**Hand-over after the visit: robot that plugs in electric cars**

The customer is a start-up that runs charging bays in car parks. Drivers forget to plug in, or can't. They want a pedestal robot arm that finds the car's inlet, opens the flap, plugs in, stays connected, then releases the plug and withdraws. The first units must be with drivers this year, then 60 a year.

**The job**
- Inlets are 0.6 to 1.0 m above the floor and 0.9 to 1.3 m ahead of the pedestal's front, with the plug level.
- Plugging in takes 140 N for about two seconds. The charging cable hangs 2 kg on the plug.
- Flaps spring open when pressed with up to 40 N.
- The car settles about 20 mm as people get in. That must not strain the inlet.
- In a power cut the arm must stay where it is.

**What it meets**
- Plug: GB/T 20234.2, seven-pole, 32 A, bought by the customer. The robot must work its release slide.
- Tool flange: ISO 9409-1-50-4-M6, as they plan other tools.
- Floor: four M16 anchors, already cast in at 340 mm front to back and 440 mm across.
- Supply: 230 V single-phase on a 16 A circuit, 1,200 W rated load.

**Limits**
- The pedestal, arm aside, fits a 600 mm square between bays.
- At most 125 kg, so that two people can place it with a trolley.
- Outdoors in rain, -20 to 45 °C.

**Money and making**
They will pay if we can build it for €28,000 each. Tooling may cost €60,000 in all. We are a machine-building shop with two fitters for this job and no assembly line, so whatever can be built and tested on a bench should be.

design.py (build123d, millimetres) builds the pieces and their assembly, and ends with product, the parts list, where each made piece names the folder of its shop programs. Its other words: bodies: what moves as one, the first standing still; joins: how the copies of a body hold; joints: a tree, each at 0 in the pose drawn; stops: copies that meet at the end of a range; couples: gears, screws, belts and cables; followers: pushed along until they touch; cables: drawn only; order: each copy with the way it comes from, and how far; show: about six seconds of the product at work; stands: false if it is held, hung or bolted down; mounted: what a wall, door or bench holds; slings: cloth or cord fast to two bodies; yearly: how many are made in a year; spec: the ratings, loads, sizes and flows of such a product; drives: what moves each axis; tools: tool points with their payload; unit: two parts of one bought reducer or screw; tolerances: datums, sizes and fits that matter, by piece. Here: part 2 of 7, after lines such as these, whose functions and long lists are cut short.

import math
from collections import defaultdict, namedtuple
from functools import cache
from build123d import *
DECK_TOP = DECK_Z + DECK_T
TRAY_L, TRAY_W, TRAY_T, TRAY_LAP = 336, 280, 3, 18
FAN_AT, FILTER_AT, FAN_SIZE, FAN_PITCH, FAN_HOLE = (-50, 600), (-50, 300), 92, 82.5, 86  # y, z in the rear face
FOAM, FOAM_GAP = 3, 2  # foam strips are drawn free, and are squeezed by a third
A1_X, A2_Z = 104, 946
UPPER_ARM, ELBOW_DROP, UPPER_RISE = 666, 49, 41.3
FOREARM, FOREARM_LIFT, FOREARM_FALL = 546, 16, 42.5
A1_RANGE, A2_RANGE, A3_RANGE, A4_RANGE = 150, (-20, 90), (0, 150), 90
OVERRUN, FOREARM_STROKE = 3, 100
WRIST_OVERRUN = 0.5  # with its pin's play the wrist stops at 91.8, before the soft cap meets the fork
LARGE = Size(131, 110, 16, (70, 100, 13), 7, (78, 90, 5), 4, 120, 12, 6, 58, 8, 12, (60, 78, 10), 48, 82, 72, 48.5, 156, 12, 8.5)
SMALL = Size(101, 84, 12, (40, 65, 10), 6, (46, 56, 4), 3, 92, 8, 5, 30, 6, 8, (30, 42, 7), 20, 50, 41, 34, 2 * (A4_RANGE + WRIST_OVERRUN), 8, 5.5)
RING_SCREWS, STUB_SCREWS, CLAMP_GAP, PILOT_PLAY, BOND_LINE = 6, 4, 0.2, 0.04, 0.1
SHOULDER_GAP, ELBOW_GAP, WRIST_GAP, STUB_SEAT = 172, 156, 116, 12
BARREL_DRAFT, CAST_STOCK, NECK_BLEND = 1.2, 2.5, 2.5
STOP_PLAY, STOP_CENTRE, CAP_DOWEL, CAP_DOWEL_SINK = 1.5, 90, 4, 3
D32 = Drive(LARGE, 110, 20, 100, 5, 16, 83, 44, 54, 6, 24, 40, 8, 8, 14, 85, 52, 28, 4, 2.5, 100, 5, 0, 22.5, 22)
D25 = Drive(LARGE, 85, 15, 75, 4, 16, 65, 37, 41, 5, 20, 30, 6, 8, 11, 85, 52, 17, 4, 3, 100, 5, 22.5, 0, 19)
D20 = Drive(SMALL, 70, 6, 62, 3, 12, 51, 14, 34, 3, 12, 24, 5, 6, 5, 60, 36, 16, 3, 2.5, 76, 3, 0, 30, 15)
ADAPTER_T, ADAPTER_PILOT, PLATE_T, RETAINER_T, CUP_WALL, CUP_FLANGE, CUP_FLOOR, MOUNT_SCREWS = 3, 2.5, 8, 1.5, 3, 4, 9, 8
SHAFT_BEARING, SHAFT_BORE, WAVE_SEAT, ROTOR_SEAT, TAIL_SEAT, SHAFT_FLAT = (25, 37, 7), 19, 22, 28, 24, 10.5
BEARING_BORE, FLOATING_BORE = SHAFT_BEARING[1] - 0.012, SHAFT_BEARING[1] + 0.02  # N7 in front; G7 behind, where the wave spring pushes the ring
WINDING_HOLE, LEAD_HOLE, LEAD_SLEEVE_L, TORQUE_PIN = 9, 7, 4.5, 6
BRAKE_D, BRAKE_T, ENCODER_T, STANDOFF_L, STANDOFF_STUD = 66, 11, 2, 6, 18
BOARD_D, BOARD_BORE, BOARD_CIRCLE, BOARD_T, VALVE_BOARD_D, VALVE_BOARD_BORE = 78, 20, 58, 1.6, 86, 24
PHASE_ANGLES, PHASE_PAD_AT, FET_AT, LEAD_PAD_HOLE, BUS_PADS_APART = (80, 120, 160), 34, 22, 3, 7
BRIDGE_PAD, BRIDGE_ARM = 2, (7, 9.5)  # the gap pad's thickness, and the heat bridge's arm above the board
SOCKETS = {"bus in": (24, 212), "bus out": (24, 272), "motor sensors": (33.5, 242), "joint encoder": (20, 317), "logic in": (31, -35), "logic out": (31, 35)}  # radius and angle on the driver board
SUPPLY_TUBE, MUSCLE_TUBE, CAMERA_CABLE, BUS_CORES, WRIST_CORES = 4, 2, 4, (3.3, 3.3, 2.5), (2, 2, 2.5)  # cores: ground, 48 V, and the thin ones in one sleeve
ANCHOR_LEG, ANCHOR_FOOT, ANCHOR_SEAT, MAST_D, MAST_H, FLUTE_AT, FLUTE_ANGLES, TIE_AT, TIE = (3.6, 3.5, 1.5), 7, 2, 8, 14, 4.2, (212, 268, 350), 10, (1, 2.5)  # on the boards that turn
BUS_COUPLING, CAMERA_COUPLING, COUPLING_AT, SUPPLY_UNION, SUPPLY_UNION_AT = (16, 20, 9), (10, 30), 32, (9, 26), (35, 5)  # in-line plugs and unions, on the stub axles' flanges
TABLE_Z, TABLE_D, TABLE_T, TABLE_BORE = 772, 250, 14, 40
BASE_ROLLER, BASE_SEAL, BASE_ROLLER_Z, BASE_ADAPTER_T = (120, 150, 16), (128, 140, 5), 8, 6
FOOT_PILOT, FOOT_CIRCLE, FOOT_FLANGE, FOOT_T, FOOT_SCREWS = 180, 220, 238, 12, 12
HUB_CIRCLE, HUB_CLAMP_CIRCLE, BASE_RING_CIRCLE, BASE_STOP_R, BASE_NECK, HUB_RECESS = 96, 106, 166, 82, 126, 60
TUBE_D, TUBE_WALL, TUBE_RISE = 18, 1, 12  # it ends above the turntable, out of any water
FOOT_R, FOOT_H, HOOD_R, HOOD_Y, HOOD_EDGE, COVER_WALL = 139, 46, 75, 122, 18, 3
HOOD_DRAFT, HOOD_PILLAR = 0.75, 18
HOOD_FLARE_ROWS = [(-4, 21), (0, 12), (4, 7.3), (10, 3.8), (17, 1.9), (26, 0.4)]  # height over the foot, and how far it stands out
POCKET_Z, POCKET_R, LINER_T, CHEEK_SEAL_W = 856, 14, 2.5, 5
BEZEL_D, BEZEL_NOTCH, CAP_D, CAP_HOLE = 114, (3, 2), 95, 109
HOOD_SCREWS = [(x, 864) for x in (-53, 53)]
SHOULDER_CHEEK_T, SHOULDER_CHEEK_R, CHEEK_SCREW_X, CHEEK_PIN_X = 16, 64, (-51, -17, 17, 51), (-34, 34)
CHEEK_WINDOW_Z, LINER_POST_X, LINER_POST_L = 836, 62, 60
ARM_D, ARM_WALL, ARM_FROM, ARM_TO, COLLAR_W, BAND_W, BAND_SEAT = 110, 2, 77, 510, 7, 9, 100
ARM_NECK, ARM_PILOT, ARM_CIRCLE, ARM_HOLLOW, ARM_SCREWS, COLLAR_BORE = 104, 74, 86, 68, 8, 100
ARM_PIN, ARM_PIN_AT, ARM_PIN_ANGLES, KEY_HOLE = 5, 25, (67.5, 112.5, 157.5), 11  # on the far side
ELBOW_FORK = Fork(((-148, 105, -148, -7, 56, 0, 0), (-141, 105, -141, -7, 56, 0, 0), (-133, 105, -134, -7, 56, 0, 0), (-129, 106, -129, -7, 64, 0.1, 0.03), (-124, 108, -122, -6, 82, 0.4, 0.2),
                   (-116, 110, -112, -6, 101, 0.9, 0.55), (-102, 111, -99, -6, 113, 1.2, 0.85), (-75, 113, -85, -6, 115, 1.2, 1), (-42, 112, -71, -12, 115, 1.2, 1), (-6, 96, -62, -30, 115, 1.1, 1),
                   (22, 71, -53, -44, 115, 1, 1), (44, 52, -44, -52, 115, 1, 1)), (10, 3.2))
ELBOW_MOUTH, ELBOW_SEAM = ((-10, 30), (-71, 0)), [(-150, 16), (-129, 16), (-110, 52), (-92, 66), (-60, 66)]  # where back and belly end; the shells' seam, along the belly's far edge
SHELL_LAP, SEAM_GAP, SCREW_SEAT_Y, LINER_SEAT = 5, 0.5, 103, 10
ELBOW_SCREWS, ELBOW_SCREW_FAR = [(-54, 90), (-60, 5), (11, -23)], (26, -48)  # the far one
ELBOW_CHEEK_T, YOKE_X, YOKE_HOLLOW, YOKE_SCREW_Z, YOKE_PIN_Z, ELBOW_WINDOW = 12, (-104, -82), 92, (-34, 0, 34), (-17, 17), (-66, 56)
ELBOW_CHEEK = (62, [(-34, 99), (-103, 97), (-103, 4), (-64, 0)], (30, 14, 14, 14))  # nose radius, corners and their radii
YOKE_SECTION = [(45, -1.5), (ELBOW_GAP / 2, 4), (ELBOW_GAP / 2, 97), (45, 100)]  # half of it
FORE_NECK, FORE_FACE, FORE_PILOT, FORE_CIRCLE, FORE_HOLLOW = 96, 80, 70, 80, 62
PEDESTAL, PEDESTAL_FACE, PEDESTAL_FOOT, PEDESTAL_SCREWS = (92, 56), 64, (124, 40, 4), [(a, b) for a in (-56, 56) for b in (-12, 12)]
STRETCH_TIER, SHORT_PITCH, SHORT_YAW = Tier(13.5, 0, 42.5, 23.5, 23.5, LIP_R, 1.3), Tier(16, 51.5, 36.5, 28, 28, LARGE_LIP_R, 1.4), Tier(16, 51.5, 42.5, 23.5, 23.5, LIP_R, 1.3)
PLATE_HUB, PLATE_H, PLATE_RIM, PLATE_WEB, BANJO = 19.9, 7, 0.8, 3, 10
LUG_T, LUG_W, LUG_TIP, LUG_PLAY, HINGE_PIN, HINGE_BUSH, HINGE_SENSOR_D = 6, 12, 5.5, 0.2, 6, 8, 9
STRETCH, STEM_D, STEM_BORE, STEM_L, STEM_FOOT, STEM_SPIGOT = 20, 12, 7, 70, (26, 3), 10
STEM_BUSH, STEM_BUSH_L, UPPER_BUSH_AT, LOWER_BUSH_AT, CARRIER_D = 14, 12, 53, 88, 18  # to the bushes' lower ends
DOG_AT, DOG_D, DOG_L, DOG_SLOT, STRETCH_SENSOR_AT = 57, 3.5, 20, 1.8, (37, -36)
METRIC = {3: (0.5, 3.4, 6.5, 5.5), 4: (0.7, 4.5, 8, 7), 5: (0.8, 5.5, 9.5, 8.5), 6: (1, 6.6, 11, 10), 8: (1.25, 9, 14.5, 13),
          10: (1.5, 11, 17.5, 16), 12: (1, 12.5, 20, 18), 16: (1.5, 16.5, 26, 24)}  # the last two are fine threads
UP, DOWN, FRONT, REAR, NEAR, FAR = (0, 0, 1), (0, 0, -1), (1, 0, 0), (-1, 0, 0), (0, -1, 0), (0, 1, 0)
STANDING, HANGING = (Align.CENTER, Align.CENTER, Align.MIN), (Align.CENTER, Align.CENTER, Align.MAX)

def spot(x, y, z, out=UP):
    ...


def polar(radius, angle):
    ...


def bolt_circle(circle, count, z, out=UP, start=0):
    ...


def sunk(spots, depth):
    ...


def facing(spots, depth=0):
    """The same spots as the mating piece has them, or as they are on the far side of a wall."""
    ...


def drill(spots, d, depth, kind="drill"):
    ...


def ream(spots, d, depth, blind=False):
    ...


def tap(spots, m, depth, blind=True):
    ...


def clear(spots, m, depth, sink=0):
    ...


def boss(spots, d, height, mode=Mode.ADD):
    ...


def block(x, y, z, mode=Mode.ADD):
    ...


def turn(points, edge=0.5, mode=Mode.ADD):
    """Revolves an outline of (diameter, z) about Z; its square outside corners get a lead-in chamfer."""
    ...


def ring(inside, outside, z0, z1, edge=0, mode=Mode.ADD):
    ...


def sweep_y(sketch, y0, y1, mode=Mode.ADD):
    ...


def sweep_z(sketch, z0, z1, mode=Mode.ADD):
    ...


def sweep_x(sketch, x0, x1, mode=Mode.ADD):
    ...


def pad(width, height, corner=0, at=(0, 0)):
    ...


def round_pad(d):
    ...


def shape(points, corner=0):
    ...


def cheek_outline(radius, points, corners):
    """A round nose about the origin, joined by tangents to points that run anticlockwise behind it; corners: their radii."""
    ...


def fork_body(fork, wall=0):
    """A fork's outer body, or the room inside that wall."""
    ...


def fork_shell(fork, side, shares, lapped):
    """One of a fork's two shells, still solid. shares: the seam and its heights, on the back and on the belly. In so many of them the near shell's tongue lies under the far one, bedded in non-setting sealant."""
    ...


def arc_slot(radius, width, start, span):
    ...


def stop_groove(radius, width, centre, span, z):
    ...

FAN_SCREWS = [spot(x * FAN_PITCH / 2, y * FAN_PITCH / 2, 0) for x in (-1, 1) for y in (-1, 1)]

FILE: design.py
@cache
def make_filter_regulator():
    with BuildPart() as unit:
        block((-32, 32), (0, -2), (-10, 10))
        block((-18, 18), (-2, -44), (-18, 18))
        boss([spot(0, -25, 18)], 28, 32)
        boss([spot(0, -25, -18, DOWN)], 34, 60)
        boss([spot(0, -44, 0, NEAR)], 28, 12)
        clear([spot(x, 0, 0, FAR) for x in (-25, 25)], 4, 2)
    return unit.part


@cache
def make_dump_valve():
    """Ports at both ends, the coil above and the silencer below."""
    with BuildPart() as valve:
        block((-32, 32), (0, -2), (-10, 10))
        block((-18, 18), (-2, -32), (-13, 13))
        block((-11, 11), (-6, -28), (13, 38))
        boss([spot(0, -17, -13, DOWN)], 13, 18)
        clear([spot(x, 0, 0, FAR) for x in (-25, 25)], 4, 2)
    return valve.part


@cache
def make_brake_chopper():
    with BuildPart() as chopper:
        block((-32, 32), (0, -2), (-10, 10))
        block((-18, 18), (-2, -36), (-55, 55))
        for x in range(-18, 18, 8):
            block((x, x + 4), (-36, -48), (-55, 55))
        clear([spot(x, 0, 0, FAR) for x in (-25, 25)], 4, 2)
    return chopper.part


@cache
def make_heater():
    with BuildPart() as heater:
        block((-32, 32), (0, -2), (-10, 10))
        block((-18, 18), (-2, -12), (-45, 45))
        for x in range(-18, 18, 8):
            block((x, x + 4), (-12, -40), (-45, 45))
        clear([spot(x, 0, 0, FAR) for x in (-25, 25)], 4, 2)
    return heater.part


@cache
def make_fan():
    with BuildPart() as fan:
        sweep_z(pad(FAN_SIZE + 2, FAN_SIZE + 2, 5), -25, 0)
        ring(36, FAN_HOLE, -22, 0, mode=Mode.SUBTRACT)
        drill(bolt_circle(61, 7, 0), 22, 25)
        tap(FAN_SCREWS, 4, 25, False)
    return fan.part


@cache
def make_air_filter():
    with BuildPart() as cassette:
        sweep_z(pad(FAN_SIZE + 2, FAN_SIZE + 2, 5), -12, 0)
        drill([Pos()], FAN_HOLE, 8)
        drill(bolt_circle(61, 7, 0), 22, 12)
        tap(FAN_SCREWS, 4, 12, False)
    return cassette.part


@cache
def make_louvre():
    with BuildPart() as louvre:
        sweep_z(pad(FAN_SIZE + 14, FAN_SIZE + 14, 6), 0, 4)
        for y in range(-32, 33, 8):
            sweep_z(pad(70, 5, 2, (0, y)), 0, 4, Mode.SUBTRACT)
        clear(sunk(FAN_SCREWS, -4), 4, 4)
    return louvre.part


@cache
def make_stop_button():
    with BuildPart() as button:
        turn([(0, -42), (18, -42), (18, -12), (22, -12), (22, 0), (30, 0), (30, 12), (40, 16), (40, 24), (28, 30), (0, 30)])
    return button.part


@cache
def make_earth_stud():
    with BuildPart() as stud:
        turn([(0, 0), (9, 0), (9, 9), (5, 9), (5, 14), (0, 14)])
    return stud.part


@cache
def make_tray_grommet():
    with BuildPart() as grommet:
        turn([(20, -1), (30, -1), (30, TRAY_T), (38, TRAY_T), (38, TRAY_T + 3), (20, TRAY_T + 3)])
    return grommet.part


@cache
def sensor_module(width, height, depth):
    with BuildPart() as module:
        sweep_z(pad(width, height, 3), -depth, 0)
        block((-6, 6), (-3, 3), (-depth - 5, -depth))
    return module.part


# Joints. Z runs from the cheek that takes the output to the far one, X toward the barrel's neck.

def stations(drive):
    """Along the axis: flexspline's boss, motor's front plate, motor cup's floor, brake and board."""
    boss_z = drive.size.roller_z + drive.size.roller[2] + ADAPTER_T
    plate_z = boss_z + drive.cup_l + 1
    floor_z = plate_z + PLATE_T + drive.winding_gap + drive.stack + 2 * drive.winding + 1
    brake_z = floor_z + CUP_FLOOR
    return boss_z, plate_z, floor_z, brake_z, brake_z + BRAKE_T + ENCODER_T + STANDOFF_L


def web_z(drive):
    return stations(drive)[1] + PLATE_T + CUP_FLANGE


def stack_z(drive):
    return stations(drive)[1] + PLATE_T + drive.winding_gap + drive.winding


def ring_screws(size, z, out=DOWN):
    return bolt_circle(size.circle, RING_SCREWS, z, out, 30)


def cap_dowels(size, z):
    """They pass the stop's blow from a large rear cap to its barrel."""
    return bolt_circle(size.circle, 2, z) if size is LARGE else []


def boss_screws(drive, z):
    return bolt_circle(drive.boss_circle, drive.boss_count, z)


def flange_screws(drive, z):
    return bolt_circle(drive.size.flange_circle, drive.size.flange_count, z, DOWN, drive.flange_start)


def mount_screws(drive, z):
    return spline_screws(drive, z) if drive is D32 else bolt_circle(drive.mount_circle, MOUNT_SCREWS, z, DOWN, drive.mount_start)


def spline_screws(drive, z):
    return bolt_circle(drive.spline_circle, drive.spline_count, z, DOWN)


def torque_pins(drive, z):
    """The shoulder's flange has two dowels between its screws."""
    return bolt_circle(drive.size.flange_circle, 2, z, DOWN) if drive is D32 else []


def lead_hole(drive):
    return spot(0, drive.stator / 2 + CUP_WALL, stack_z(drive) + drive.stack + WINDING_HOLE / 2 + 0.2, FAR)


def board_screws(z):
    return bolt_circle(BOARD_CIRCLE, 3, z, start=60)


def stub_screws(size, z):
    return bolt_circle(size.stub_circle, STUB_SCREWS, z, start=45)


def barrel_skin(size, gap, stock=0):
    """The drum as cast, parted at its middle."""
    reach = gap / 2 - size.ring + stock
    end = size.outside - 2 * reach * math.tan(math.radians(BARREL_DRAFT))
    turn([(0, gap / 2 - reach), (end, gap / 2 - reach), (size.outside, gap / 2), (end, gap / 2 + reach), (0, gap / 2 + reach)], 0)


def blend_neck():
    """Rounds the corner that the neck has just made with the drum."""
    fillet([e for e in edges(Select.NEW) if e.center().X > 10], NECK_BLEND)


def barrel_bore(drive, gap):
    """Seats for gear, motor and end rings, with the web between gear and motor."""
    size, web = drive.size, web_z(drive)
    waist, a, b = drive.stator + 2 * CUP_WALL + 1, size.ring, gap - size.ring
    turn([(0, a), (size.bore + 1, a), (size.bore, a + 0.5), (size.bore, web), (waist, web), (waist, web + size.web), (size.bore, web + size.web),
          (size.bore, b - 0.5), (size.bore + 1, b), (0, b)], 0, Mode.SUBTRACT)
    tap(ring_screws(size, a) + ring_screws(size, b, UP), size.screw, 3 * size.screw)
    tap(mount_screws(drive, web), drive.mount_screw, size.web, False)
    if size is LARGE:
        ream(cap_dowels(size, b), CAP_DOWEL, 9, True)


def neck_core(drive, gap, hollow, lift, length):
    """The neck's hollow, which follows the drum's wall, and the cable window into the motor's room."""
    with BuildPart() as core:
        boss([spot(0, -lift, gap / 2, FRONT)], hollow, length)
        ring(0, drive.size.bore + 16, 0, gap, mode=Mode.SUBTRACT)
        boss([spot(30, -lift, window_z(drive), FRONT)], 22, 36)
    return core.part


def window_z(drive):
    return web_z(drive) + drive.size.web + 12


def neck_face(gap, lift, length):
    return Plane((length, -lift, gap / 2), x_dir=FAR, z_dir=FRONT).location


def shoulder_neck(length):
    root = neck_face(SHOULDER_GAP, 0, 0)
    boss([neck_face(SHOULDER_GAP, 0, ARM_FROM - BAND_W)], BAND_SEAT, length - ARM_FROM + BAND_W)
    boss([root], ARM_NECK, ARM_FROM - BAND_W)


def elbow_neck(length):
    boss([neck_face(ELBOW_GAP, FOREARM_LIFT, 0)], FORE_NECK, length)


@cache
def make_shoulder_barrel():
    face = neck_face(SHOULDER_GAP, 0, ARM_FROM)
    with BuildPart() as barrel:
        barrel_skin(LARGE, SHOULDER_GAP)
        shoulder_neck(ARM_FROM)
        blend_neck()
        barrel_bore(D32, SHOULDER_GAP)
        add(neck_core(D32, SHOULDER_GAP, ARM_HOLLOW, 0, ARM_FROM), mode=Mode.SUBTRACT)
        drill([face], ARM_PILOT, 3)
        tap([face * s for s in bolt_circle(ARM_CIRCLE, ARM_SCREWS, 0)], 6, 12)
    return barrel.part


@cache
def make_elbow_barrel():
    face = neck_face(ELBOW_GAP, FOREARM_LIFT, FORE_FACE)
    with BuildPart() as barrel:
        barrel_skin(LARGE, ELBOW_GAP)
        elbow_neck(FORE_FACE)
        blend_neck()
        barrel_bore(D25, ELBOW_GAP)
        add(neck_core(D25, ELBOW_GAP, FORE_HOLLOW, FOREARM_LIFT, FORE_FACE), mode=Mode.SUBTRACT)
        drill([face], FORE_PILOT, 3)
        tap([face * s for s in bolt_circle(FORE_CIRCLE, ARM_SCREWS, 0, start=22.5)], 5, 11)
    return barrel.part


def pedestal(length):
    """The wrist barrel's column and its foot, with draft from the parting."""
    def section(width, depth, corner):
        a, b = width / 2, depth / 2
        with BuildSketch() as drafted:
            Polygon((a + b / 28, 0), (a, b), (-a, b), (-a - b / 28, 0), (-a, -b), (a, -b), align=None)
            fillet([v for v in drafted.vertices() if abs(v.Y) > 1], corner)
        return Pos(0, WRIST_GAP / 2) * drafted.sketch

    width, depth, thick = PEDESTAL_FOOT
    back, middle = PEDESTAL_FACE - thick - 1.2, WRIST_GAP / 2
    with BuildPart() as column:
        sweep_x(section(width, depth, 6), back, length)
        sweep_y(shape([(back, middle), (back + 1.2, middle + depth), (back - 5, middle + depth), (back - 5, middle - depth), (back + 1.2, middle - depth)]), -width, width, Mode.SUBTRACT)
        sweep_x(section(*PEDESTAL, 12), 0, length)
    add(column.part)


@cache
def make_wrist_barrel():
    face, stem_at, thick = neck_face(WRIST_GAP, 0, PEDESTAL_FACE), SHORT_PITCH.lever, PEDESTAL_FOOT[2]
    with BuildPart() as barrel:
        barrel_skin(SMALL, WRIST_GAP)
        pedestal(PEDESTAL_FACE)
        blend_neck()
        barrel_bore(D20, WRIST_GAP)
        clear(facing([face * spot(a, b, 0) for a, b in PEDESTAL_SCREWS], thick + 1.5), 5, thick + 1.5, 1.5)
        ream([face * spot(a, 0, 0) for a in (-stem_at, stem_at)], STEM_BUSH, PEDESTAL_FACE - UPPER_BUSH_AT + STEM_BUSH_L, True)
        drill([face * spot(a, 0, 0) for a in (-stem_at, stem_at)], STEM_D + 1, PEDESTAL_FACE - STEM_TOP + 8)
        mouths = [spot(DOG_AT, a, (WRIST_GAP + PEDESTAL[1]) / 2 + 1) for a in (-stem_at, stem_at)]  # dog screws, which end the soft section's stretch
        drill(mouths, 8, 3)
        tap(mouths, 5, PEDESTAL[1] / 2 + 1, False)
    return barrel.part


@cache
def bearing_seat(size):
    a, shoulder = size.roller_z + CLAMP_GAP, size.roller_z + size.roller[2]
    with BuildPart() as seat:
        turn([(size.roller[1], a), (size.outside, a), (size.outside, size.ring), (size.bore, size.ring), (size.bore, shoulder + 4),
              (size.roller[1] - 7, shoulder + 4), (size.roller[1] - 7, shoulder), (size.roller[1], shoulder)])
        clear(ring_screws(size, a), size.screw, size.ring - a)
    return seat.part


@cache
def clamp_ring(size):
    with BuildPart() as clamp:
        ring(size.seal[1], size.outside, 1, size.roller_z, 0.5)
        clear(ring_screws(size, 1), size.screw, size.roller_z - 1, size.screw - 0.4)
    return clamp.part


@cache
def rear_cap(size):
    """Z is 0 at the far cheek."""
    floor, seat = -size.far[2] - 2.5, size.far[1] + BOND_LINE / 4
    with BuildPart() as cap:
        turn([(seat, -1), (size.outside, -1), (size.outside, -size.ring), (size.bore - PILOT_PLAY, -size.ring), (size.bore - PILOT_PLAY, -size.ring - 3),
              (size.bore - 4, -size.ring - 3), (size.bore - 4, floor), (size.far[1] - 5, floor), (size.far[1] - 5, floor + 1.5), (seat, floor + 1.5)])
        clear(ring_screws(size, -1, UP), size.screw, size.ring - 1, size.ring - 5)
        stop_groove(size.stop_r, size.stop, STOP_CENTRE, size.stop_span, (-1, -1 - size.stop_depth))
        if size is LARGE:
            ream(cap_dowels(size, -1), CAP_DOWEL, size.ring - 1)
    return cap.part


@cache
def stub_axle(size, cheek):
    """Z is 0 at the cheek's inner face."""
    nose = -size.far[2] - 2.5
    with BuildPart() as stub:
        turn([(size.stub_bore, nose - 4), (size.far[0] - 5, nose - 4), (size.far[0] - 5, nose), (size.far[0] - PILOT_PLAY / 2, nose), (size.far[0] - PILOT_PLAY / 2, cheek),
              (size.stub_flange, cheek), (size.stub_flange, cheek + 3), (size.stub_bore + 4, cheek + 3), (size.stub_bore, cheek + 1)])
        clear(stub_screws(size, cheek + 3), size.screw, 3)
    return stub.part


@cache
def output_flange(drive):
    size = drive.size
    end = size.roller_z + size.roller[2] - CLAMP_GAP / 2
    with BuildPart() as flange:
        turn([(size.pin, 0), (size.seal[0], 0), (size.seal[0], size.roller_z), (size.roller[0], size.roller_z), (size.roller[0], end), (drive.pilot, end), (drive.pilot, end - ADAPTER_PILOT - 0.5),
              (size.pin, end - ADAPTER_PILOT - 0.5)])
        tap(flange_screws(drive, 0), size.flange_screw, end, False)
        tap(boss_screws(drive, end), drive.boss_screw, end, False)
        if drive is D32:
            ream(torque_pins(drive, 0), TORQUE_PIN, end)
    return flange.part


@cache
def spline_adapter(drive):
    """Clamps the inner ring. One spigot sits in the output flange and the other in the flexspline, which is so centred before its screws are tightened."""
    size, top = drive.size, stations(drive)[0]
    foot, bore, pilot, nose = top - ADAPTER_T, size.pin + 1, drive.pilot, drive.boss_bore
    with BuildPart() as adapter:
        turn([(bore, foot - ADAPTER_PILOT), (pilot, foot - ADAPTER_PILOT), (pilot, foot), (drive.boss, foot), (drive.boss, top), (nose, top), (nose, top + ADAPTER_PILOT), (bore, top + ADAPTER_PILOT)], 0.3)
        ring(pilot, size.seal[0], foot, top - 1)
        clear(boss_screws(drive, top), drive.boss_screw, ADAPTER_T)
    return adapter.part


@cache
def motor_plate(drive):
    z, rim = stations(drive)[1], drive.size.bore
    pilot = [(rim, z)] if drive is D32 else [(drive.spline, z), (drive.spline, z - 2), (rim, z - 2)]
    with BuildPart() as plate:
        turn([(33, z), *pilot, (rim, z + PLATE_T), (BEARING_BORE, z + PLATE_T), (BEARING_BORE, z + PLATE_T - SHAFT_BEARING[2]), (33, z + PLATE_T - SHAFT_BEARING[2])])
        clear(mount_screws(drive, z - 2), drive.mount_screw, PLATE_T + 2)
        if drive is not D32:
            tap(spline_screws(drive, z), drive.spline_screw, PLATE_T, False)
    return plate.part


@cache
def bearing_retainer(stator):
    """Clamped between motor plate and cup, it takes the wave generator's thrust off the front bearing's outer ring."""
    with BuildPart() as retainer:
        ring(SHAFT_BEARING[1] - 3.5, stator + 3.5, 0, RETAINER_T)
        if stator == D25.stator:  # the tips of the circular spline's screws
            clear(spline_screws(D25, 0), D25.spline_screw, RETAINER_T)
    return retainer.part


@cache
def motor_cup(drive):
    _, plate, floor, end, _ = stations(drive)
    z, outside, shoulder = plate + PLATE_T, drive.stator + 2 * CUP_WALL, stack_z(drive) + drive.stack
    with BuildPart() as cup:
        turn([(drive.stator, z + RETAINER_T), (drive.stator + 4, z + RETAINER_T), (drive.stator + 4, z), (drive.size.bore, z), (drive.size.bore, z + CUP_FLANGE), (outside, z + CUP_FLANGE),
              (outside, end), (33, end), (33, end - 1), (FLOATING_BORE, end - 1), (FLOATING_BORE, floor), (drive.stator - 3, floor), (drive.stator - 3, shoulder), (drive.stator, shoulder)])
        clear(mount_screws(drive, z), drive.mount_screw, CUP_FLANGE)
        tap(board_screws(end), 3, 6)
        drill([lead_hole(drive)], WINDING_HOLE, 8)
        with Locations(*facing([lead_hole(drive)], 8)):  # the drill's point
            Cone(WINDING_HOLE / 2, 0, 0.3 * WINDING_HOLE, align=STANDING, mode=Mode.SUBTRACT)
    return cup.part


@cache
def rotor_shaft(drive):
    _, plate, floor, brake, _ = stations(drive)
    start, collar, end = plate - 1 - drive.wave_w, plate + PLATE_T, brake + BRAKE_T + 5
    journal, nose, seat, tail = SHAFT_BEARING[0], *(d - BOND_LINE / 2 for d in (WAVE_SEAT, ROTOR_SEAT, TAIL_SEAT))
    with BuildPart() as shaft:
        turn([(SHAFT_BORE, start), (nose, start), (nose, plate - 1), (journal, plate - 1), (journal, collar), (30, collar), (30, stack_z(drive)), (seat, stack_z(drive)),
              (seat, floor), (journal, floor), (journal, brake), (tail, brake), (tail, end), (SHAFT_BORE, end)], 0.3)
        for z in ((start, plate - 1), (brake, end)):  # flats, which drive the wave generator and the brake's hub
            block((SHAFT_FLAT, journal), (-journal, journal), z, Mode.SUBTRACT)
    return shaft.part


def bus_pads(name):
    radius, angle = SOCKETS[name]
    return [Rot(0, 0, angle) * spot(radius, side * BUS_PADS_APART / 2, BOARD_T) for side in (-1, 1)]

@cache
def make_driver_board():
    with BuildPart() as board:
        ring(BOARD_BORE, BOARD_D, 0, BOARD_T)
        drill(board_screws(BOARD_T), 3.2, BOARD_T)
        drill([spot(*polar(PHASE_PAD_AT, angle), BOARD_T) for angle in PHASE_ANGLES] + bus_pads("bus in") + bus_pads("bus out"), LEAD_PAD_HOLE, BOARD_T)
    return board.part


def flutes(d):
    return [Pos(*polar(FLUTE_AT, angle)) * round_pad(d) for angle in FLUTE_ANGLES]


@cache
def make_lead_anchor():
    """Stands under two of the board's screws. The bus's cores are tied into its mast's flutes, so that nothing moves between there and the solder. Z is 0 on the board."""
    (width, high, inset), feet = ANCHOR_LEG, board_screws(0)[1:]
    with BuildPart() as anchor:
        for (x, y, _), side in zip((foot.position for foot in feet), (1, -1)):  # set toward each other, the legs pass a transistor and a socket
            leg, reach = Rot(0, 0, math.degrees(math.atan2(y, x))) * Pos(0, side * inset), BOARD_CIRCLE / 2
            sweep_z(leg * pad(reach, width, 0, (reach / 2, 0)), 0, ANCHOR_SEAT)
            sweep_z(leg * pad(reach - 4, width, 0, (reach / 2 - 2, 0)), ANCHOR_SEAT, high)
        boss(feet, ANCHOR_FOOT, ANCHOR_SEAT)
        clear(sunk(feet, -ANCHOR_SEAT), 3, ANCHOR_SEAT)
        sweep_z(round_pad(MAST_D), 0, high)
        sweep_z(round_pad(MAST_D) - flutes(BUS_CORES[0]), high, MAST_H)
    return anchor.part


@cache
def make_cable_tie():
    thick, width = TIE
    with BuildPart() as tie:
        sweep_z(round_pad(MAST_D + 2 * thick) + flutes(BUS_CORES[0] + 2 * thick), 0, width)
        sweep_z(round_pad(MAST_D) + flutes(BUS_CORES[0]), 0, width, Mode.SUBTRACT)
    return tie.part


def over_transistors():
    return arc_slot(FET_AT + 0.5, 7, PHASE_ANGLES[0] - 5, PHASE_ANGLES[-1] - PHASE_ANGLES[0] + 10)


@cache
def make_heat_bridge():
    """Leads the shoulder bridge's heat to the rear cap, under the stub axle's nose. Z is 0 on the board."""
    cap_floor = SHOULDER_GAP - LARGE.far[2] - 2.5 - stations(D32)[4] - BOARD_T
    start, span = PHASE_ANGLES[0], PHASE_ANGLES[-1] - PHASE_ANGLES[0]
    with BuildPart() as bridge:
        sweep_z(arc_slot(34, 32, start + 10, span - 20), *BRIDGE_ARM)
        sweep_z(over_transistors() & arc_slot(34, 32, start + 10, span - 20), BRIDGE_PAD + 0.7, BRIDGE_ARM[0])
        sweep_z(arc_slot(43.5, 12, start + 10, span - 20), BRIDGE_ARM[1], cap_floor)
    return bridge.part


@cache
def make_gap_pad():
    """It lies on the transistors, which are 1 high, and the heat bridge presses it by 0.3."""
    with BuildPart() as gap_pad:
        sweep_z(over_transistors(), 1, 1 + BRIDGE_PAD)
    return gap_pad.part


# Base joint. Z runs down from the turntable.

BASE_SHIFT = BASE_ROLLER_Z + BASE_ROLLER[2] + BASE_ADAPTER_T - stations(D25)[0]
BASE_WEB, BASE_SEAT, BASE_FOOT = web_z(D25) + BASE_SHIFT, BASE_ROLLER_Z + BASE_ROLLER[2], TABLE_Z - DECK_TOP
BASE_END, BASE_COVER_END = BASE_WEB + LARGE.web + 2, stations(D25)[4] + BASE_SHIFT + 20
BASE_STOP = spot(-BASE_STOP_R, 0, 2, DOWN)


def base_ring_screws(z):
    return bolt_circle(BASE_RING_CIRCLE, 8, z, DOWN, 22.5)


def base_cover_screws(z):
    return bolt_circle(BASE_NECK - 8, 3, z)


@cache
def make_base_housing():
    top, waist = BASE_ROLLER_Z + CLAMP_GAP, D25.stator + 2 * CUP_WALL + 1
    with BuildPart() as housing:
        turn([(BASE_ROLLER[1], top), (FOOT_PILOT, top), (FOOT_PILOT, BASE_FOOT - FOOT_T), (FOOT_FLANGE, BASE_FOOT - FOOT_T), (FOOT_FLANGE, BASE_FOOT), (FOOT_PILOT - 0.6, BASE_FOOT),
              (FOOT_PILOT - 0.6, BASE_FOOT + 6), (BASE_NECK + 24, BASE_FOOT + 6), (BASE_NECK, BASE_FOOT + 18), (BASE_NECK, BASE_END), (LARGE.bore, BASE_END), (LARGE.bore, BASE_END - 2), (waist, BASE_END - 2),
              (waist, BASE_WEB), (LARGE.bore, BASE_WEB), (LARGE.bore, BASE_FOOT + 12), (BASE_ROLLER[1] - 8, BASE_FOOT - 4), (BASE_ROLLER[1] - 8, BASE_SEAT), (BASE_ROLLER[1], BASE_SEAT)])
        clear(bolt_circle(FOOT_CIRCLE, FOOT_SCREWS, BASE_FOOT, start=15), 8, FOOT_T)
        tap(base_ring_screws(top), 4, 11)
        drill(sunk([BASE_STOP], top - 2), 9, 8)
        tap(mount_screws(D25, BASE_WEB), D25.mount_screw, LARGE.web, False)
        tap(base_cover_screws(BASE_END), 4, 10)
    return housing.part


@cache
def make_base_clamp_ring():
    with BuildPart() as clamp:
        ring(BASE_SEAL[1], FOOT_PILOT, 2, BASE_ROLLER_Z, 0.5)
        clear(base_ring_screws(2), 4, BASE_ROLLER_Z - 2, 3.6)
        tap([BASE_STOP], SMALL.stop, BASE_ROLLER_Z - 2, False)
    return clamp.part


@cache
def make_base_hub():
    end, floor = BASE_SEAT - CLAMP_GAP / 2, BASE_SEAT - CLAMP_GAP / 2 - ADAPTER_PILOT
    with BuildPart() as hub:
        turn([(TUBE_D + BOND_LINE, -TABLE_T), (TABLE_BORE - PILOT_PLAY, -TABLE_T), (TABLE_BORE - PILOT_PLAY, 0), (BASE_SEAL[0], 0), (BASE_SEAL[0], BASE_ROLLER_Z), (BASE_ROLLER[0], BASE_ROLLER_Z), (BASE_ROLLER[0], end),
              (HUB_RECESS, end), (HUB_RECESS, floor), (TUBE_D + BOND_LINE, floor)])
        tap(bolt_circle(HUB_CIRCLE, 8, 0, DOWN, 22.5), 8, 15)
        tap(boss_screws(D25, floor), D25.boss_screw, 14)
        tap(bolt_circle(HUB_CLAMP_CIRCLE, 4, end), 4, 9)
    return hub.part


@cache
def make_base_adapter():
    """One spigot sits in the hub and the other in the flexspline."""
    top, foot, bore = BASE_SEAT + BASE_ADAPTER_T, BASE_SEAT - ADAPTER_PILOT, TUBE_D + 0.2
    pilot, nose = HUB_RECESS, D25.boss_bore
    with BuildPart() as adapter:
        turn([(bore, foot), (pilot, foot), (pilot, BASE_SEAT), (BASE_SEAL[0], BASE_SEAT), (BASE_SEAL[0], top - 1), (D25.boss, top - 1), (D25.boss, top), (nose, top), (nose, top + ADAPTER_PILOT), (bore, top + ADAPTER_PILOT)], 0.3)
        clear(boss_screws(D25, top), D25.boss_screw, top - foot)
        clear(bolt_circle(HUB_CLAMP_CIRCLE, 4, top - 1), 4, BASE_ADAPTER_T - 1)
    return adapter.part


@cache
def make_cable_tube():
    with BuildPart() as tube:
        ring(TUBE_D - 2 * TUBE_WALL, TUBE_D, -TABLE_T - TUBE_RISE, BASE_COVER_END - 2)
    return tube.part


@cache
def make_base_cover():
    with BuildPart() as cover:
        turn([(100, BASE_END), (BASE_NECK + 2, BASE_END), (BASE_NECK + 2, BASE_END + 4), (105, BASE_END + 4), (105, BASE_COVER_END - 3), (99, BASE_COVER_END), (22, BASE_COVER_END),
              (22, BASE_COVER_END - 2.5), (97, BASE_COVER_END - 2.5), (100, BASE_COVER_END - 4)])
        clear(base_cover_screws(BASE_END + 4), 4, 4)
        drill([spot(0, 40, BASE_COVER_END)], 16, 3)
    return cover.part


# Bought parts of the joints

@cache
def race(sizes, inner):
    bore, outside, width = sizes
    land, track, play = bore + (outside - bore) * 0.27, bore + (outside - bore) * 0.32, 0 if inner else 0.05
    band = [(land + 2 * play, 0), (land + 2 * play, 0.3 * width - play), (track + 2 * play, 0.3 * width - play), (track + 2 * play, 0.7 * width + play), (land + 2 * play, 0.7 * width + play), (land + 2 * play, width)]
    with BuildPart() as part:
        turn([*band, (bore if inner else outside, width), (bore if inner else outside, 0)], 0.3)
    return part.part


@cache
def plain_ring(bore, outside, width):
    with BuildPart() as part:
        ring(bore, outside, 0, width)
    return part.part


@cache
def lip_seal(bore, outside, width):
    with BuildPart() as seal:
        turn([(bore, width - 1), (bore + 3, 1), (bore + 3, 0), (outside, 0), (outside, width), (outside - 2.5, width), (outside - 2.5, 1.2), (bore + 5, 1.2), (bore + 2, width), (bore, width)], 0)
    return seal.part


@cache
def make_v_ring():
    """Z is 0 on the face that its lip runs on; the lip is drawn free, 0.3 into that face."""
    with BuildPart() as seal:
        turn([(TUBE_D, -1.5), (TUBE_D, -5), (22, -5), (24, -2.8), (21, -2.2), (25, -0.3), (24.4, 0.3), (19.5, -1.5)], 0)
    return seal.part


@cache
def make_shaft_plug():
    with BuildPart() as plug:
        turn([(0, 0), (SHAFT_BORE, 0), (SHAFT_BORE, 5), (SHAFT_BORE - 1.6, 5), (SHAFT_BORE - 1.6, 0.8), (0, 0.8)], 0.3)
    return plug.part


@cache
def make_bus_coupling():
    """Z is 0 under its clip."""
    with BuildPart() as coupling:
        sweep_z(pad(*BUS_COUPLING[:2], 1.5), 0, BUS_COUPLING[2])
    return coupling.part


@cache
def round_coupling(d, length):
    """Along Y; Z is 0 under its clip."""
    with BuildPart() as coupling:
        boss([spot(0, -length / 2, d / 2 + 1, FAR)], d, length)
        block((-0.35 * d, 0.35 * d), (-5, 5), (0, d / 2))
    return coupling.part


@cache
def flexspline(drive):
    z = stations(drive)[0]
    with BuildPart() as cup:
        turn([(drive.boss_bore, z), (drive.cup, z), (drive.cup, z + drive.cup_l), (drive.cup - 2, z + drive.cup_l), (drive.cup - 2, z + 1), (drive.boss, z + 1), (drive.boss, z + drive.boss_t), (drive.boss_bore, z + drive.boss_t)], 0)
        clear(boss_screws(drive, z + drive.boss_t), drive.boss_screw, drive.boss_t)
    return cup.part


@cache
def circular_spline(drive):
    z = stations(drive)[1]
    with BuildPart() as spline:
        ring(drive.cup + 0.4, drive.spline, z - drive.spline_w, z, 0.4)
        clear(spline_screws(drive, z - drive.spline_w), drive.spline_screw, drive.spline_w)
    return spline.part


def bore_flat(bore, z0, z1):
    block((SHAFT_FLAT + BOND_LINE / 2, bore / 2 + 0.5), (-7, 7), (z0, z1))


@cache
def wave_generator(drive):
    z, rim = stations(drive)[1] - 1, drive.cup - 2.4
    with BuildPart() as wave:
        ring(WAVE_SEAT, rim, z - drive.wave_w, z, 0.3)
        bore_flat(WAVE_SEAT, z - drive.wave_w, z)
        ring(32, rim - 14, z - drive.wave_w, z - drive.wave_w * 0.6, mode=Mode.SUBTRACT)
    return wave.part


@cache
def stator(drive):
    z = stack_z(drive)
    with BuildPart() as part:
        ring(drive.rotor + 1, drive.stator - BOND_LINE / 2, z, z + drive.stack)
        ring(drive.rotor + 3, drive.stator - 9, z - drive.winding, z + drive.stack + drive.winding, 1)
    return part.part


@cache
def rotor(drive):
    with BuildPart() as part:
        ring(ROTOR_SEAT, drive.rotor, stack_z(drive), stack_z(drive) + drive.stack, 0.3)
    return part.part


@cache
def make_brake_body():
    with BuildPart() as brake:
        ring(32, BRAKE_D, 0, BRAKE_T, 0.4)
        ring(32, 51, 7, 9.2, mode=Mode.SUBTRACT)
        clear(board_screws(BRAKE_T), 3, BRAKE_T)
    return brake.part


@cache
def make_brake_disc():
    with BuildPart() as disc:
        ring(TAIL_SEAT, 30, 0, BRAKE_T)
        bore_flat(TAIL_SEAT, 0, BRAKE_T)
        ring(30, 50, 7.1, 9.1)
    return disc.part


@cache
def make_encoder_body():
    with BuildPart() as body:
        ring(30, BRAKE_D, 0, ENCODER_T)
        ring(26, 46, ENCODER_T, 6)
        ring(26, 42, ENCODER_T, 5.2, mode=Mode.SUBTRACT)
        clear(board_screws(ENCODER_T), 3, ENCODER_T)
    return body.part


@cache
def make_encoder_disc():
    with BuildPart() as disc:
        ring(TAIL_SEAT, 28, 0, 5)
        ring(28, 40, 3, 4)
    return disc.part


@cache
def make_read_head():
    """X runs outward from the ring."""
    with BuildPart() as head:
        block((0.5, 14), (-7, 7), (-4, 0))
    return head.part


@cache
def stop_pin(size):
    """A hardened set screw with a long dog point; Z is 0 where the point begins."""
    m = size.stop
    with BuildPart() as pin:
        turn([(0, -m - 2), (m, -m - 2), (m, 0), (m - STOP_PLAY, 0), (m - STOP_PLAY, size.stop_depth), (0, size.stop_depth)])
        key_socket(0.6 * m, 0.5 * m - m - 2, 0.5 * m)
    return pin.part


# Standard parts

def key_socket(m, top, depth):
    with BuildSketch() as hexagon:
        RegularPolygon(0.4 * m, 6, major_radius=False)
    sweep_z(hexagon.sketch, top, top - depth, Mode.SUBTRACT)


@cache
def cap_screw(m, length):
    head = METRIC[m][3]
    with BuildPart() as screw:
        turn([(0, -length), (0.8 * m, -length), (m, 0.1 * m - length), (m, 0), (head, 0), (head, 0.9 * m), (head - 0.2 * m, m), (0, m)], 0)
        key_socket(m, m, 0.55 * m)
    return screw.part


@cache
def button_screw(m, length):
    head = min(1.9 * m, 10.5)
    with BuildPart() as screw:
        turn([(0, -length), (0.8 * m, -length), (m, 0.1 * m - length), (m, 0), (head, 0), (head, 0.08 * m), (1.5 * m, 0.35 * m), (0.85 * m, 0.55 * m), (0, 0.55 * m)], 0)
        key_socket(0.75 * m, 0.55 * m, 0.35 * m)
    return screw.part


@cache
def grub_screw(m, length, dog=0):
    point = [(DOG_D, -length), (DOG_D, dog - length), (m, dog - length)] if dog else [(0.8 * m, -length), (m, 0.1 * m - length)]
    with BuildPart() as screw:
        turn([(0, -length), *point, (m, 0), (0, 0)], 0)
        key_socket(0.6 * m, 0, 0.5 * m)
    return screw.part


@cache
def dowel(d, length):
    with BuildPart() as pin:
        turn([(0, 0), (d, 0), (d, length), (0, length)], 0.1 * d)
    return pin.part


@cache
def pull_dowel(d, length):
    """ISO 8735, m6: the thread in its outer end draws it out again."""
    with BuildPart() as pin:
        turn([(0, 0), (d + 0.012, 0), (d + 0.012, length), (0, length)], 0.1 * d)
        drill([spot(0, 0, length)], {6: 4, 8: 5, 12: 6}[d], d)
    return pin.part


@cache
def make_hinge_pin():
    """ISO 8745: its grooved outer half bites in the lug, and the plain half runs in the bush."""
    with BuildPart() as pin:
        turn([(0, 0), (HINGE_PIN, 0), (HINGE_PIN, LUG_T + 1), (HINGE_PIN + 0.04, LUG_T + 1), (HINGE_PIN + 0.04, 2 * LUG_T), (0, 2 * LUG_T)])
    return pin.part


@cache
def grommet(bore, outside, length, flange):
    """Z is 0 under its flange."""
    with BuildPart() as bush:
        turn([(bore, -length), (outside, -length), (outside, 0), (flange, 0), (flange, 1), (bore, 1)], 0)
    return bush.part


def hexagon_bar(flats, z0, z1):
    with BuildSketch() as hexagon:
        RegularPolygon(flats / 2, 6, major_radius=False)
    sweep_z(hexagon.sketch, z0, z1)


@cache
def standoff(m, flats, length, stud, depth):
    with BuildPart() as pillar:
        hexagon_bar(flats, 0, length)
        if stud:
            boss([spot(0, 0, 0, DOWN)], m, stud)
        drill([spot(0, 0, length)], m, depth)
    return pillar.part


@cache
def make_flush_stud():
    with BuildPart() as stud:
        turn([(0, 0), (3, 0), (3, 8), (0, 8)], 0.3)
    return stud.part


@cache
def make_supply_elbow():
    """M5 push-in elbow; the tube leaves along -X."""
    with BuildPart() as fitting:
        turn([(0, -3), (5, -3), (5, 0), (8, 0), (8, 9), (0, 9)], 0.3)
        boss([spot(0, 0, 5, REAR)], 7, 8)
        drill([spot(0, 0, 5)], 2.5, 8)
        drill([spot(-8, 0, 5, REAR)], SUPPLY_TUBE, 8)
    return fitting.part


@cache
def banjo(stud):
    """Its hollow M6 bolt also holds a muscle's plate; the tube leaves along -X."""
    with BuildPart() as fitting:
        turn([(0, -stud), (6, -stud), (6, 0), (BANJO, 0), (BANJO, BANJO), (0, BANJO)], 0.3)
        boss([spot(0, 0, BANJO / 2, REAR)], 6, 10)
        key_socket(4, BANJO, 2.5)
        drill([spot(0, 0, BANJO / 2 + 1)], 2.5, stud + BANJO / 2 + 1)
        drill([spot(-10, 0, BANJO / 2, REAR)], MUSCLE_TUBE, 10)
    return fitting.part


@cache
def straight_fitting(m, thread, outside, length, bore, socket=0):
    with BuildPart() as fitting:
        turn([(bore, -thread), (m, -thread), (m, 0), (outside, 0), (outside, length), (bore, length)], 0.3)
        if socket:
            drill([spot(0, 0, length)], socket, length - 1)
    return fitting.part


# Forks. A cheek is drawn in its link's frame about the joint's axis; side is -1 for the near one and 1 for the far one.

def joint_frame(gap):
    return Pos(0, -gap / 2, 0) * Rot(-90, 0, 0)


def stop_pins(size, gap, low, high, overrun=OVERRUN):
    """Where the stop pins stand in the far cheek, for a barrel whose neck swings from low to high."""
    angles = {high + overrun + STOP_CENTRE - size.stop_span / 2, low - overrun + STOP_CENTRE + size.stop_span / 2}
    return [joint_frame(gap) * spot(*polar(size.stop_r, a), gap, DOWN) for a in sorted(angles)]


SHOULDER_STOPS = stop_pins(LARGE, SHOULDER_GAP, A2_RANGE[0] - 90, A2_RANGE[1] - 90)
ELBOW_STOPS = stop_pins(LARGE, ELBOW_GAP, *A3_RANGE)
WRIST_STOPS = stop_pins(SMALL, WRIST_GAP, -A4_RANGE, A4_RANGE, WRIST_OVERRUN)
WRIST_STUB_SEAT, WRIST_HEAD_SINK = 8, 5


def joint_holes(drive, gap, thickness, side, stops, stub_seat, sink=0):
    at, size = joint_frame(gap), drive.size
    if side < 0:
        clear([at * s for s in flange_screws(drive, -thickness)], size.flange_screw, thickness, sink)
        ream([at], size.pin, thickness)
        if drive is D32:
            ream([at * s for s in torque_pins(drive, -thickness)], TORQUE_PIN, thickness)
    else:
        ream([at * Pos(0, 0, gap + thickness)], size.far[0], thickness)
        if stub_seat < thickness:
            drill([at * Pos(0, 0, gap + thickness)], size.stub_flange + 1, thickness - stub_seat)
        tap([at * s for s in stub_screws(size, gap + stub_seat)], size.screw, stub_seat, False)
        tap(stops, size.stop, thickness, False)


def on_side(points, y):
    return [spot(x, y, z, FAR if y > 0 else NEAR) for x, z in points]


CHEEK_FOOT = TABLE_Z + TABLE_T - A2_Z
CHEEK_Y = (SHOULDER_GAP + SHOULDER_CHEEK_T) / 2
HOOD_SCREW_Y = SHOULDER_GAP / 2 + SHOULDER_CHEEK_T + HOOD_PILLAR + 1.7
TABLE_STOP_SPAN = 2 * (A1_RANGE + OVERRUN)


@cache
def make_turntable():
    with BuildPart() as table:
        turn([(TABLE_BORE, 0), (TABLE_D, 0), (TABLE_D, TABLE_T), (TABLE_BORE, TABLE_T)])
        clear(bolt_circle(HUB_CIRCLE, 8, TABLE_T, start=22.5), 8, TABLE_T)
        clear([spot(x, y, 0, DOWN) for x in CHEEK_SCREW_X for y in (-CHEEK_Y, CHEEK_Y)], 8, TABLE_T, 8.2)
        ream([spot(x, y, 0, DOWN) for x in CHEEK_PIN_X for y in (-CHEEK_Y, CHEEK_Y)], 6, TABLE_T)
        tap([spot(x, 0, TABLE_T) for x in (-LINER_POST_X, LINER_POST_X)], 4, TABLE_T, False)
        stop_groove(BASE_STOP_R, SMALL.stop, 180, TABLE_STOP_SPAN, (0, SMALL.stop_depth))
    return table.part


@cache
def shoulder_cheek(side):
    inner, outer, r = side * SHOULDER_GAP / 2, side * (SHOULDER_GAP / 2 + SHOULDER_CHEEK_T), SHOULDER_CHEEK_R
    with BuildPart() as cheek:
        sweep_y(Rot(0, 0, 90) * cheek_outline(r, [(CHEEK_FOOT, r), (CHEEK_FOOT, -r)], (2, 2)), inner, outer)
        sweep_y(pad(64, 40, 12, (0, CHEEK_WINDOW_Z - A2_Z)), inner, outer, Mode.SUBTRACT)
        joint_holes(D32, SHOULDER_GAP, SHOULDER_CHEEK_T, side, SHOULDER_STOPS, STUB_SEAT)
        tap([spot(x, side * CHEEK_Y, CHEEK_FOOT, DOWN) for x in CHEEK_SCREW_X], 8, 17)
        ream([spot(x, side * CHEEK_Y, CHEEK_FOOT, DOWN) for x in CHEEK_PIN_X], 6, 12, True)
        tap(on_side([(x, z - A2_Z) for x, z in HOOD_SCREWS], outer), 4, SHOULDER_CHEEK_T, False)
    return cheek.part


def hood_flare(z):
    return (A2_Z - TABLE_Z - z) * math.tan(math.radians(HOOD_DRAFT))


def on_hood(x, z, side):
    """A spot on the cover's drafted side, in the cover's frame."""
    z -= TABLE_Z
    return spot(x, side * (HOOD_Y + hood_flare(z)), z, (0, side, math.tan(math.radians(HOOD_DRAFT))))


@cache
def hood(wall):
    """The shoulder cover's outer body, or the room inside it; Z is 0 at the turntable."""
    r, axis, top = HOOD_R - wall, A2_Z - TABLE_Z, FOOT_H - wall
    flare = hood_flare(10)
    with BuildPart() as arch:
        sweep_y(Pos(0, axis) * Rot(0, 0, 90) * cheek_outline(r, [(10 - axis, r + flare), (10 - axis, -r - flare)], (0, 0)), -FOOT_R, FOOT_R)
        for side in (-1, 1):
            split(bisect_by=Plane(on_hood(0, A2_Z, side)).offset(-wall), keep=Keep.BOTTOM)
        fillet([e for e in arch.edges() if abs(e.center().Y) > 100 and e.center().Z > 11], HOOD_EDGE - wall)
    with BuildPart() as body:
        add(arch.part)
        rows = [Plane.XY.offset(top + z) * pad(2 * (r + out), 2 * (HOOD_Y - wall + out), HOOD_EDGE - wall + out) for z, out in HOOD_FLARE_ROWS]
        loft(rows)
        extrude(rows[0], 20, DOWN, taper=-2)
        turn([(0, 0), (2 * (FOOT_R - wall) - 4, 0), (2 * (FOOT_R - wall) - 5, top - 12), (2 * (FOOT_R - wall) - 10, 300), (0, 300)], 0, Mode.INTERSECT)
        with BuildSketch(Plane.XZ) as foot:
            Polygon((0, -1.5 - wall), (FOOT_R - wall, -1.5 - wall), (FOOT_R - wall - 1.5, top - 3), (0, top + 3), align=None)
            fillet(foot.vertices().sort_by_distance((FOOT_R, top))[0], 10 - wall)
        revolve(foot.sketch, Axis.Z)
    return body.part


def pocket(inset, top, draft=0):
    half, low, high = SHOULDER_GAP / 2 - inset, POCKET_Z + inset - TABLE_Z, top - TABLE_Z
    wide = half + (high - low) * math.tan(math.radians(draft))
    with BuildSketch() as section:
        Polygon((-half, low), (half, low), (wide, high), (-wide, high), align=None)
        fillet(section.vertices().group_by(Axis.Y)[0], POCKET_R - inset)
    return section.sketch


def over_cheek(inside, outside):
    """Half a ring over the shoulder's axis, in the cover's frame."""
    with BuildSketch() as arch:
        with Locations((0, A2_Z - TABLE_Z)):
            Circle(outside)
            Circle(inside, mode=Mode.SUBTRACT)
            Rectangle(2 * outside, outside, align=(Align.CENTER, Align.MIN), mode=Mode.INTERSECT)
    return arch.sketch


@cache
def make_cheek_seal():
    with BuildPart() as seal:
        sweep_y(over_cheek(SHOULDER_CHEEK_R, SHOULDER_CHEEK_R + FOAM), -CHEEK_SEAL_W / 2, CHEEK_SEAL_W / 2)
    return seal.part


@cache
def make_shoulder_cover():
    with BuildPart() as lips:  # they land on the cheeks' seals, and shut the rain out
        sweep_y(over_cheek(SHOULDER_CHEEK_R + FOAM_GAP, HOOD_R - 1), -HOOD_Y, HOOD_Y)
        sweep_x(pocket(-COVER_WALL, A2_Z + 100, HOOD_DRAFT), -FOOT_R, FOOT_R, Mode.INTERSECT)
    with BuildPart() as cover:
        add(hood(0))
        add(hood(COVER_WALL), mode=Mode.SUBTRACT)
        add(lips.part)
        sweep_x(pocket(0, A2_Z + 100, HOOD_DRAFT), -FOOT_R, FOOT_R, Mode.SUBTRACT)  # the opening has draft
        for side in (-1, 1):
            clear(on_side([(x, z - TABLE_Z) for x, z in HOOD_SCREWS], side * (HOOD_SCREW_Y + 2)), 4, 5, 2)
            drill(sunk([on_hood(0, A2_Z, side)], -1), CAP_HOLE, COVER_WALL + 2)
            drill(sunk([on_hood(0, A2_Z, side)], -1), BEZEL_D + 0.6, 2)
    return cover.part


@cache
def make_pocket_liner():
    with BuildPart() as liner:
        sweep_x(pocket(0.3, A2_Z), -HOOD_R, HOOD_R)
        sweep_x(pocket(0.3 + LINER_T, A2_Z), -HOOD_R, HOOD_R, Mode.SUBTRACT)
        boss([spot(0, -HOOD_Y, A2_Z - TABLE_Z, FAR)], LARGE.outside + 4, 2 * HOOD_Y, Mode.SUBTRACT)
        floor = POCKET_Z + 0.3 + LINER_T - TABLE_Z
        posts = [spot(x, 0, floor) for x in (-LINER_POST_X, LINER_POST_X)]
        reach = floor - TABLE_T - LINER_POST_L
        boss(sunk(posts, reach), 12, reach)
        clear(posts, 4, reach)
    return liner.part


@cache
def make_cap_bezel():
    """Z is 0 on the cover's face."""
    with BuildPart() as bezel:
        turn([(CAP_D + 0.4, 0.4), (CAP_D + 3, 1.2), (BEZEL_D - 2, 0.8), (BEZEL_D, 0), (BEZEL_D, -1), (CAP_HOLE - 0.6, -1), (CAP_HOLE - 0.6, -3.1), (CAP_HOLE + 0.8, -3.3), (CAP_HOLE - 1, -6),
              (CAP_HOLE - 4, -6), (CAP_HOLE - 4, -3.5), (CAP_D - 4, -3.5), (CAP_D - 4, -2), (CAP_D + 0.4, -2)], 0)
        sweep_z(pad(BEZEL_NOTCH[0], 2 * BEZEL_NOTCH[1], 0, (0, BEZEL_D / 2)), -1, 2, Mode.SUBTRACT)  # for prying it off
    return bezel.part


@cache
def make_shoulder_cap():
    with BuildPart() as cap:
        with BuildSketch(Plane.XZ) as section:
            with BuildLine():
                Polyline((CAP_D / 2, 0.4), (CAP_D / 2, -2), (CAP_D / 2 - 5, -2), (CAP_D / 2 - 6, -1.2), (0, -0.4), (0, 1.6))
                TangentArc((0, 1.6), (CAP_D / 2, 0.4), tangent=(1, 0))
            make_face()
        revolve(section.sketch, Axis.Z)
    return cap.part


# Upper arm

ARM_PINS = [[Rot(0, 0, a) * spot(ARM_D / 2, 0, z, FRONT) for a in ARM_PIN_ANGLES] for z in (ARM_FROM + ARM_PIN_AT, ARM_TO - ARM_PIN_AT)]
ARM_TUBE_AT, COLLARS_AT = Pos(0, 0, ARM_FROM + COLLAR_W), (Pos(0, 0, ARM_FROM), Pos(0, 0, ARM_TO) * Rot(180, 0, 0))


@cache
def make_arm_tube():
    with BuildPart() as tube:
        ring(ARM_D - 2 * ARM_WALL, ARM_D, 0, ARM_TO - ARM_FROM - 2 * COLLAR_W)
        ream([ARM_TUBE_AT.inverse() * s for end in ARM_PINS for s in end], ARM_PIN, ARM_WALL + 0.5)
    return tube.part


def collar_body(end):
    """Bonded in the tube, where pins clock it and back up the bond."""
    spigot = ARM_D - 2 * ARM_WALL - 2 * BOND_LINE
    turn([(ARM_HOLLOW, -2.5), (ARM_PILOT - PILOT_PLAY, -2.5), (ARM_PILOT - PILOT_PLAY, 0), (ARM_D, 0), (ARM_D, COLLAR_W), (spigot, COLLAR_W), (spigot, 40), (COLLAR_BORE, 40), (COLLAR_BORE, 10), (ARM_HOLLOW, 10)])
    ream([COLLARS_AT[end].inverse() * s for s in sunk(ARM_PINS[end], ARM_WALL + BOND_LINE)], ARM_PIN, 3.5)


@cache
def make_arm_collar():
    with BuildPart() as collar:
        collar_body(0)
        clear(bolt_circle(ARM_CIRCLE, ARM_SCREWS, 10), 6, 10)
    return collar.part


@cache
def make_elbow_collar():
    """The other collar's screws, and a long key for them, pass between its tapped holes."""
    with BuildPart() as collar:
        collar_body(1)
        drill(bolt_circle(ARM_CIRCLE, ARM_SCREWS, 10), KEY_HOLE, 10)
        tap(bolt_circle(ARM_CIRCLE, ARM_SCREWS, 10, start=22.5), 6, 10, False)
    return collar.part


@cache
def make_trim_band():
    with BuildPart() as band:
        ring(0.98 * BAND_SEAT, ARM_D - 3, 0, BAND_W, 0.6)  # stretched onto its seat
    return band.part


# Elbow fork

YOKE_FACE = ARM_TO - UPPER_ARM
YOKE_MID = sum(YOKE_X) / 2
YOKE_SCREWS = [neck_face(0, 0, YOKE_X[1]) * s for s in bolt_circle(ARM_CIRCLE, ARM_SCREWS, 0, start=22.5)]
YOKE_SINK = YOKE_X[1] - YOKE_FACE - 15
YOKE_HOLLOW_DEPTH = YOKE_SINK - 8
YOKE_DRAIN, BULKHEAD_AT, BULKHEAD_T = spot(YOKE_FACE + 17, 0, ELBOW_DROP - BAND_SEAT / 2, DOWN), YOKE_FACE + 3, 12
LINER_SCREWS = [spot(YOKE_X[1], y, ELBOW_DROP - 16, FRONT) for y in (-56, 56)]


def elbow_screws(side):
    return ELBOW_SCREWS if side < 0 else [*ELBOW_SCREWS[:2], ELBOW_SCREW_FAR]


@cache
def make_elbow_yoke():
    with BuildPart() as yoke:
        sweep_x(shape(YOKE_SECTION + [(-y, z) for y, z in YOKE_SECTION[::-1]], 2), *YOKE_X)
        boss([spot(YOKE_FACE, 0, ELBOW_DROP, FRONT)], BAND_SEAT, YOKE_X[0] - YOKE_FACE)
        drill([spot(YOKE_X[1], 0, ELBOW_DROP, FRONT)], ARM_HOLLOW, YOKE_X[1] - YOKE_FACE)
        drill([spot(YOKE_X[1], 0, ELBOW_DROP, FRONT)], YOKE_HOLLOW, YOKE_HOLLOW_DEPTH)
        drill([spot(YOKE_FACE, 0, ELBOW_DROP, REAR)], ARM_PILOT, 3)
        clear([Pos(0, 0, ELBOW_DROP) * s for s in YOKE_SCREWS], 6, YOKE_X[1] - YOKE_FACE, YOKE_SINK)
        for y in (-ELBOW_GAP / 2, ELBOW_GAP / 2):
            tap(on_side([(YOKE_MID, ELBOW_DROP + z) for z in YOKE_SCREW_Z], y), 8, 16)
            ream(on_side([(YOKE_MID, ELBOW_DROP + z) for z in YOKE_PIN_Z], y), 6, 14, True)
        tap(LINER_SCREWS, 4, 12)
        drill([YOKE_DRAIN], 4, (BAND_SEAT - ARM_HOLLOW) / 2 + 0.5)
    return yoke.part


@cache
def make_arm_bulkhead():
    """A slit foam plug round the four lines; what water reaches it leaves by the yoke's drain."""
    with BuildPart() as plug:
        ring(11, ARM_HOLLOW + 1, 0, BULKHEAD_T)
    return plug.part


@cache
def elbow_cheek(side):
    inner, outer = side * ELBOW_GAP / 2, side * (ELBOW_GAP / 2 + ELBOW_CHEEK_T)
    with BuildPart() as cheek:
        sweep_y(cheek_outline(*ELBOW_CHEEK), inner, outer)
        sweep_y(pad(26, 34, 10, ELBOW_WINDOW), inner, outer, Mode.SUBTRACT)
        joint_holes(D25, ELBOW_GAP, ELBOW_CHEEK_T, side, ELBOW_STOPS, STUB_SEAT)
        clear(on_side([(YOKE_MID, ELBOW_DROP + z) for z in YOKE_SCREW_Z], outer), 8, ELBOW_CHEEK_T, 6)
        ream(on_side([(YOKE_MID, ELBOW_DROP + z) for z in YOKE_PIN_Z], outer), 6, ELBOW_CHEEK_T)
        tap(on_side(elbow_screws(side), outer), 4, ELBOW_CHEEK_T, False)
    return cheek.part


def forearm_room():
    """Room for the barrel, and for its neck when the elbow is folded."""
    boss([spot(0, -ELBOW_GAP / 2, 0, FAR)], LARGE.outside + 4, ELBOW_GAP, Mode.SUBTRACT)
    boss([Rot(0, A3_RANGE[1] + OVERRUN, 0) * spot(0, 0, FOREARM_LIFT, FRONT)], FORE_NECK + 6, 110, Mode.SUBTRACT)

@cache
def elbow_shell(side):
    cheek, (back, belly), skin = ELBOW_GAP / 2 + ELBOW_CHEEK_T, ELBOW_MOUTH, ELBOW_FORK.rows[-1][4]
    screws, middle = on_side(elbow_screws(side), side * skin), [(x, 0) for x, _ in (ELBOW_SEAM[0], ELBOW_SEAM[-1])]
    with BuildPart() as bosses:
        boss(sunk(screws, skin - cheek), 8, skin - cheek)
        boss(sunk(screws, skin - SCREW_SEAT_Y + COVER_WALL), 12, skin - SCREW_SEAT_Y + COVER_WALL)
        add(fork_body(ELBOW_FORK, (COVER_WALL + SEAM_GAP) / 2), mode=Mode.INTERSECT)
    with BuildPart() as shell:
        add(fork_shell(ELBOW_FORK, side, ((middle, (ELBOW_DROP, 200)), (ELBOW_SEAM, (-200, ELBOW_DROP))), 1))
        add(fork_body(ELBOW_FORK, COVER_WALL), mode=Mode.SUBTRACT)
        sweep_y(shape([(back[0], 150), back, belly, (belly[0], -150), (150, -150), (150, 150)]), -ELBOW_GAP / 2, ELBOW_GAP / 2, Mode.SUBTRACT)
        forearm_room()
        add(bosses.part)
        clear(screws, 4, skin - cheek, skin - SCREW_SEAT_Y)
    return shell.part


@cache
def make_elbow_liner():
    """Closes the fork behind the barrel."""
    front, foot, low = ELBOW_MOUTH[0][0], 6, -14
    with BuildSketch() as section:
        Circle(LARGE.outside / 2 + 2 + LINER_T)
        add(shape([(front, 110), (front - LINER_T, 110), (front - LINER_T, 60), (front, 60)]))
        add(shape([(-60, foot), (YOKE_X[1] + 1, foot), (YOKE_X[1] + 1, low), (-60, low)]))
        add(shape([(front, 110), (-100, 110), (-100, low), (front, low)]), mode=Mode.INTERSECT)
    with BuildPart() as liner:
        sweep_y(section.sketch, 0.5 - ELBOW_GAP / 2, ELBOW_GAP / 2 - 0.5)
        add(fork_body(ELBOW_FORK, COVER_WALL + 0.4), mode=Mode.INTERSECT)
        boss(LINER_SCREWS, 12, 28)
        forearm_room()
        clear(sunk(LINER_SCREWS, -50), 4, 50, 50 - LINER_SEAT)
    return liner.part
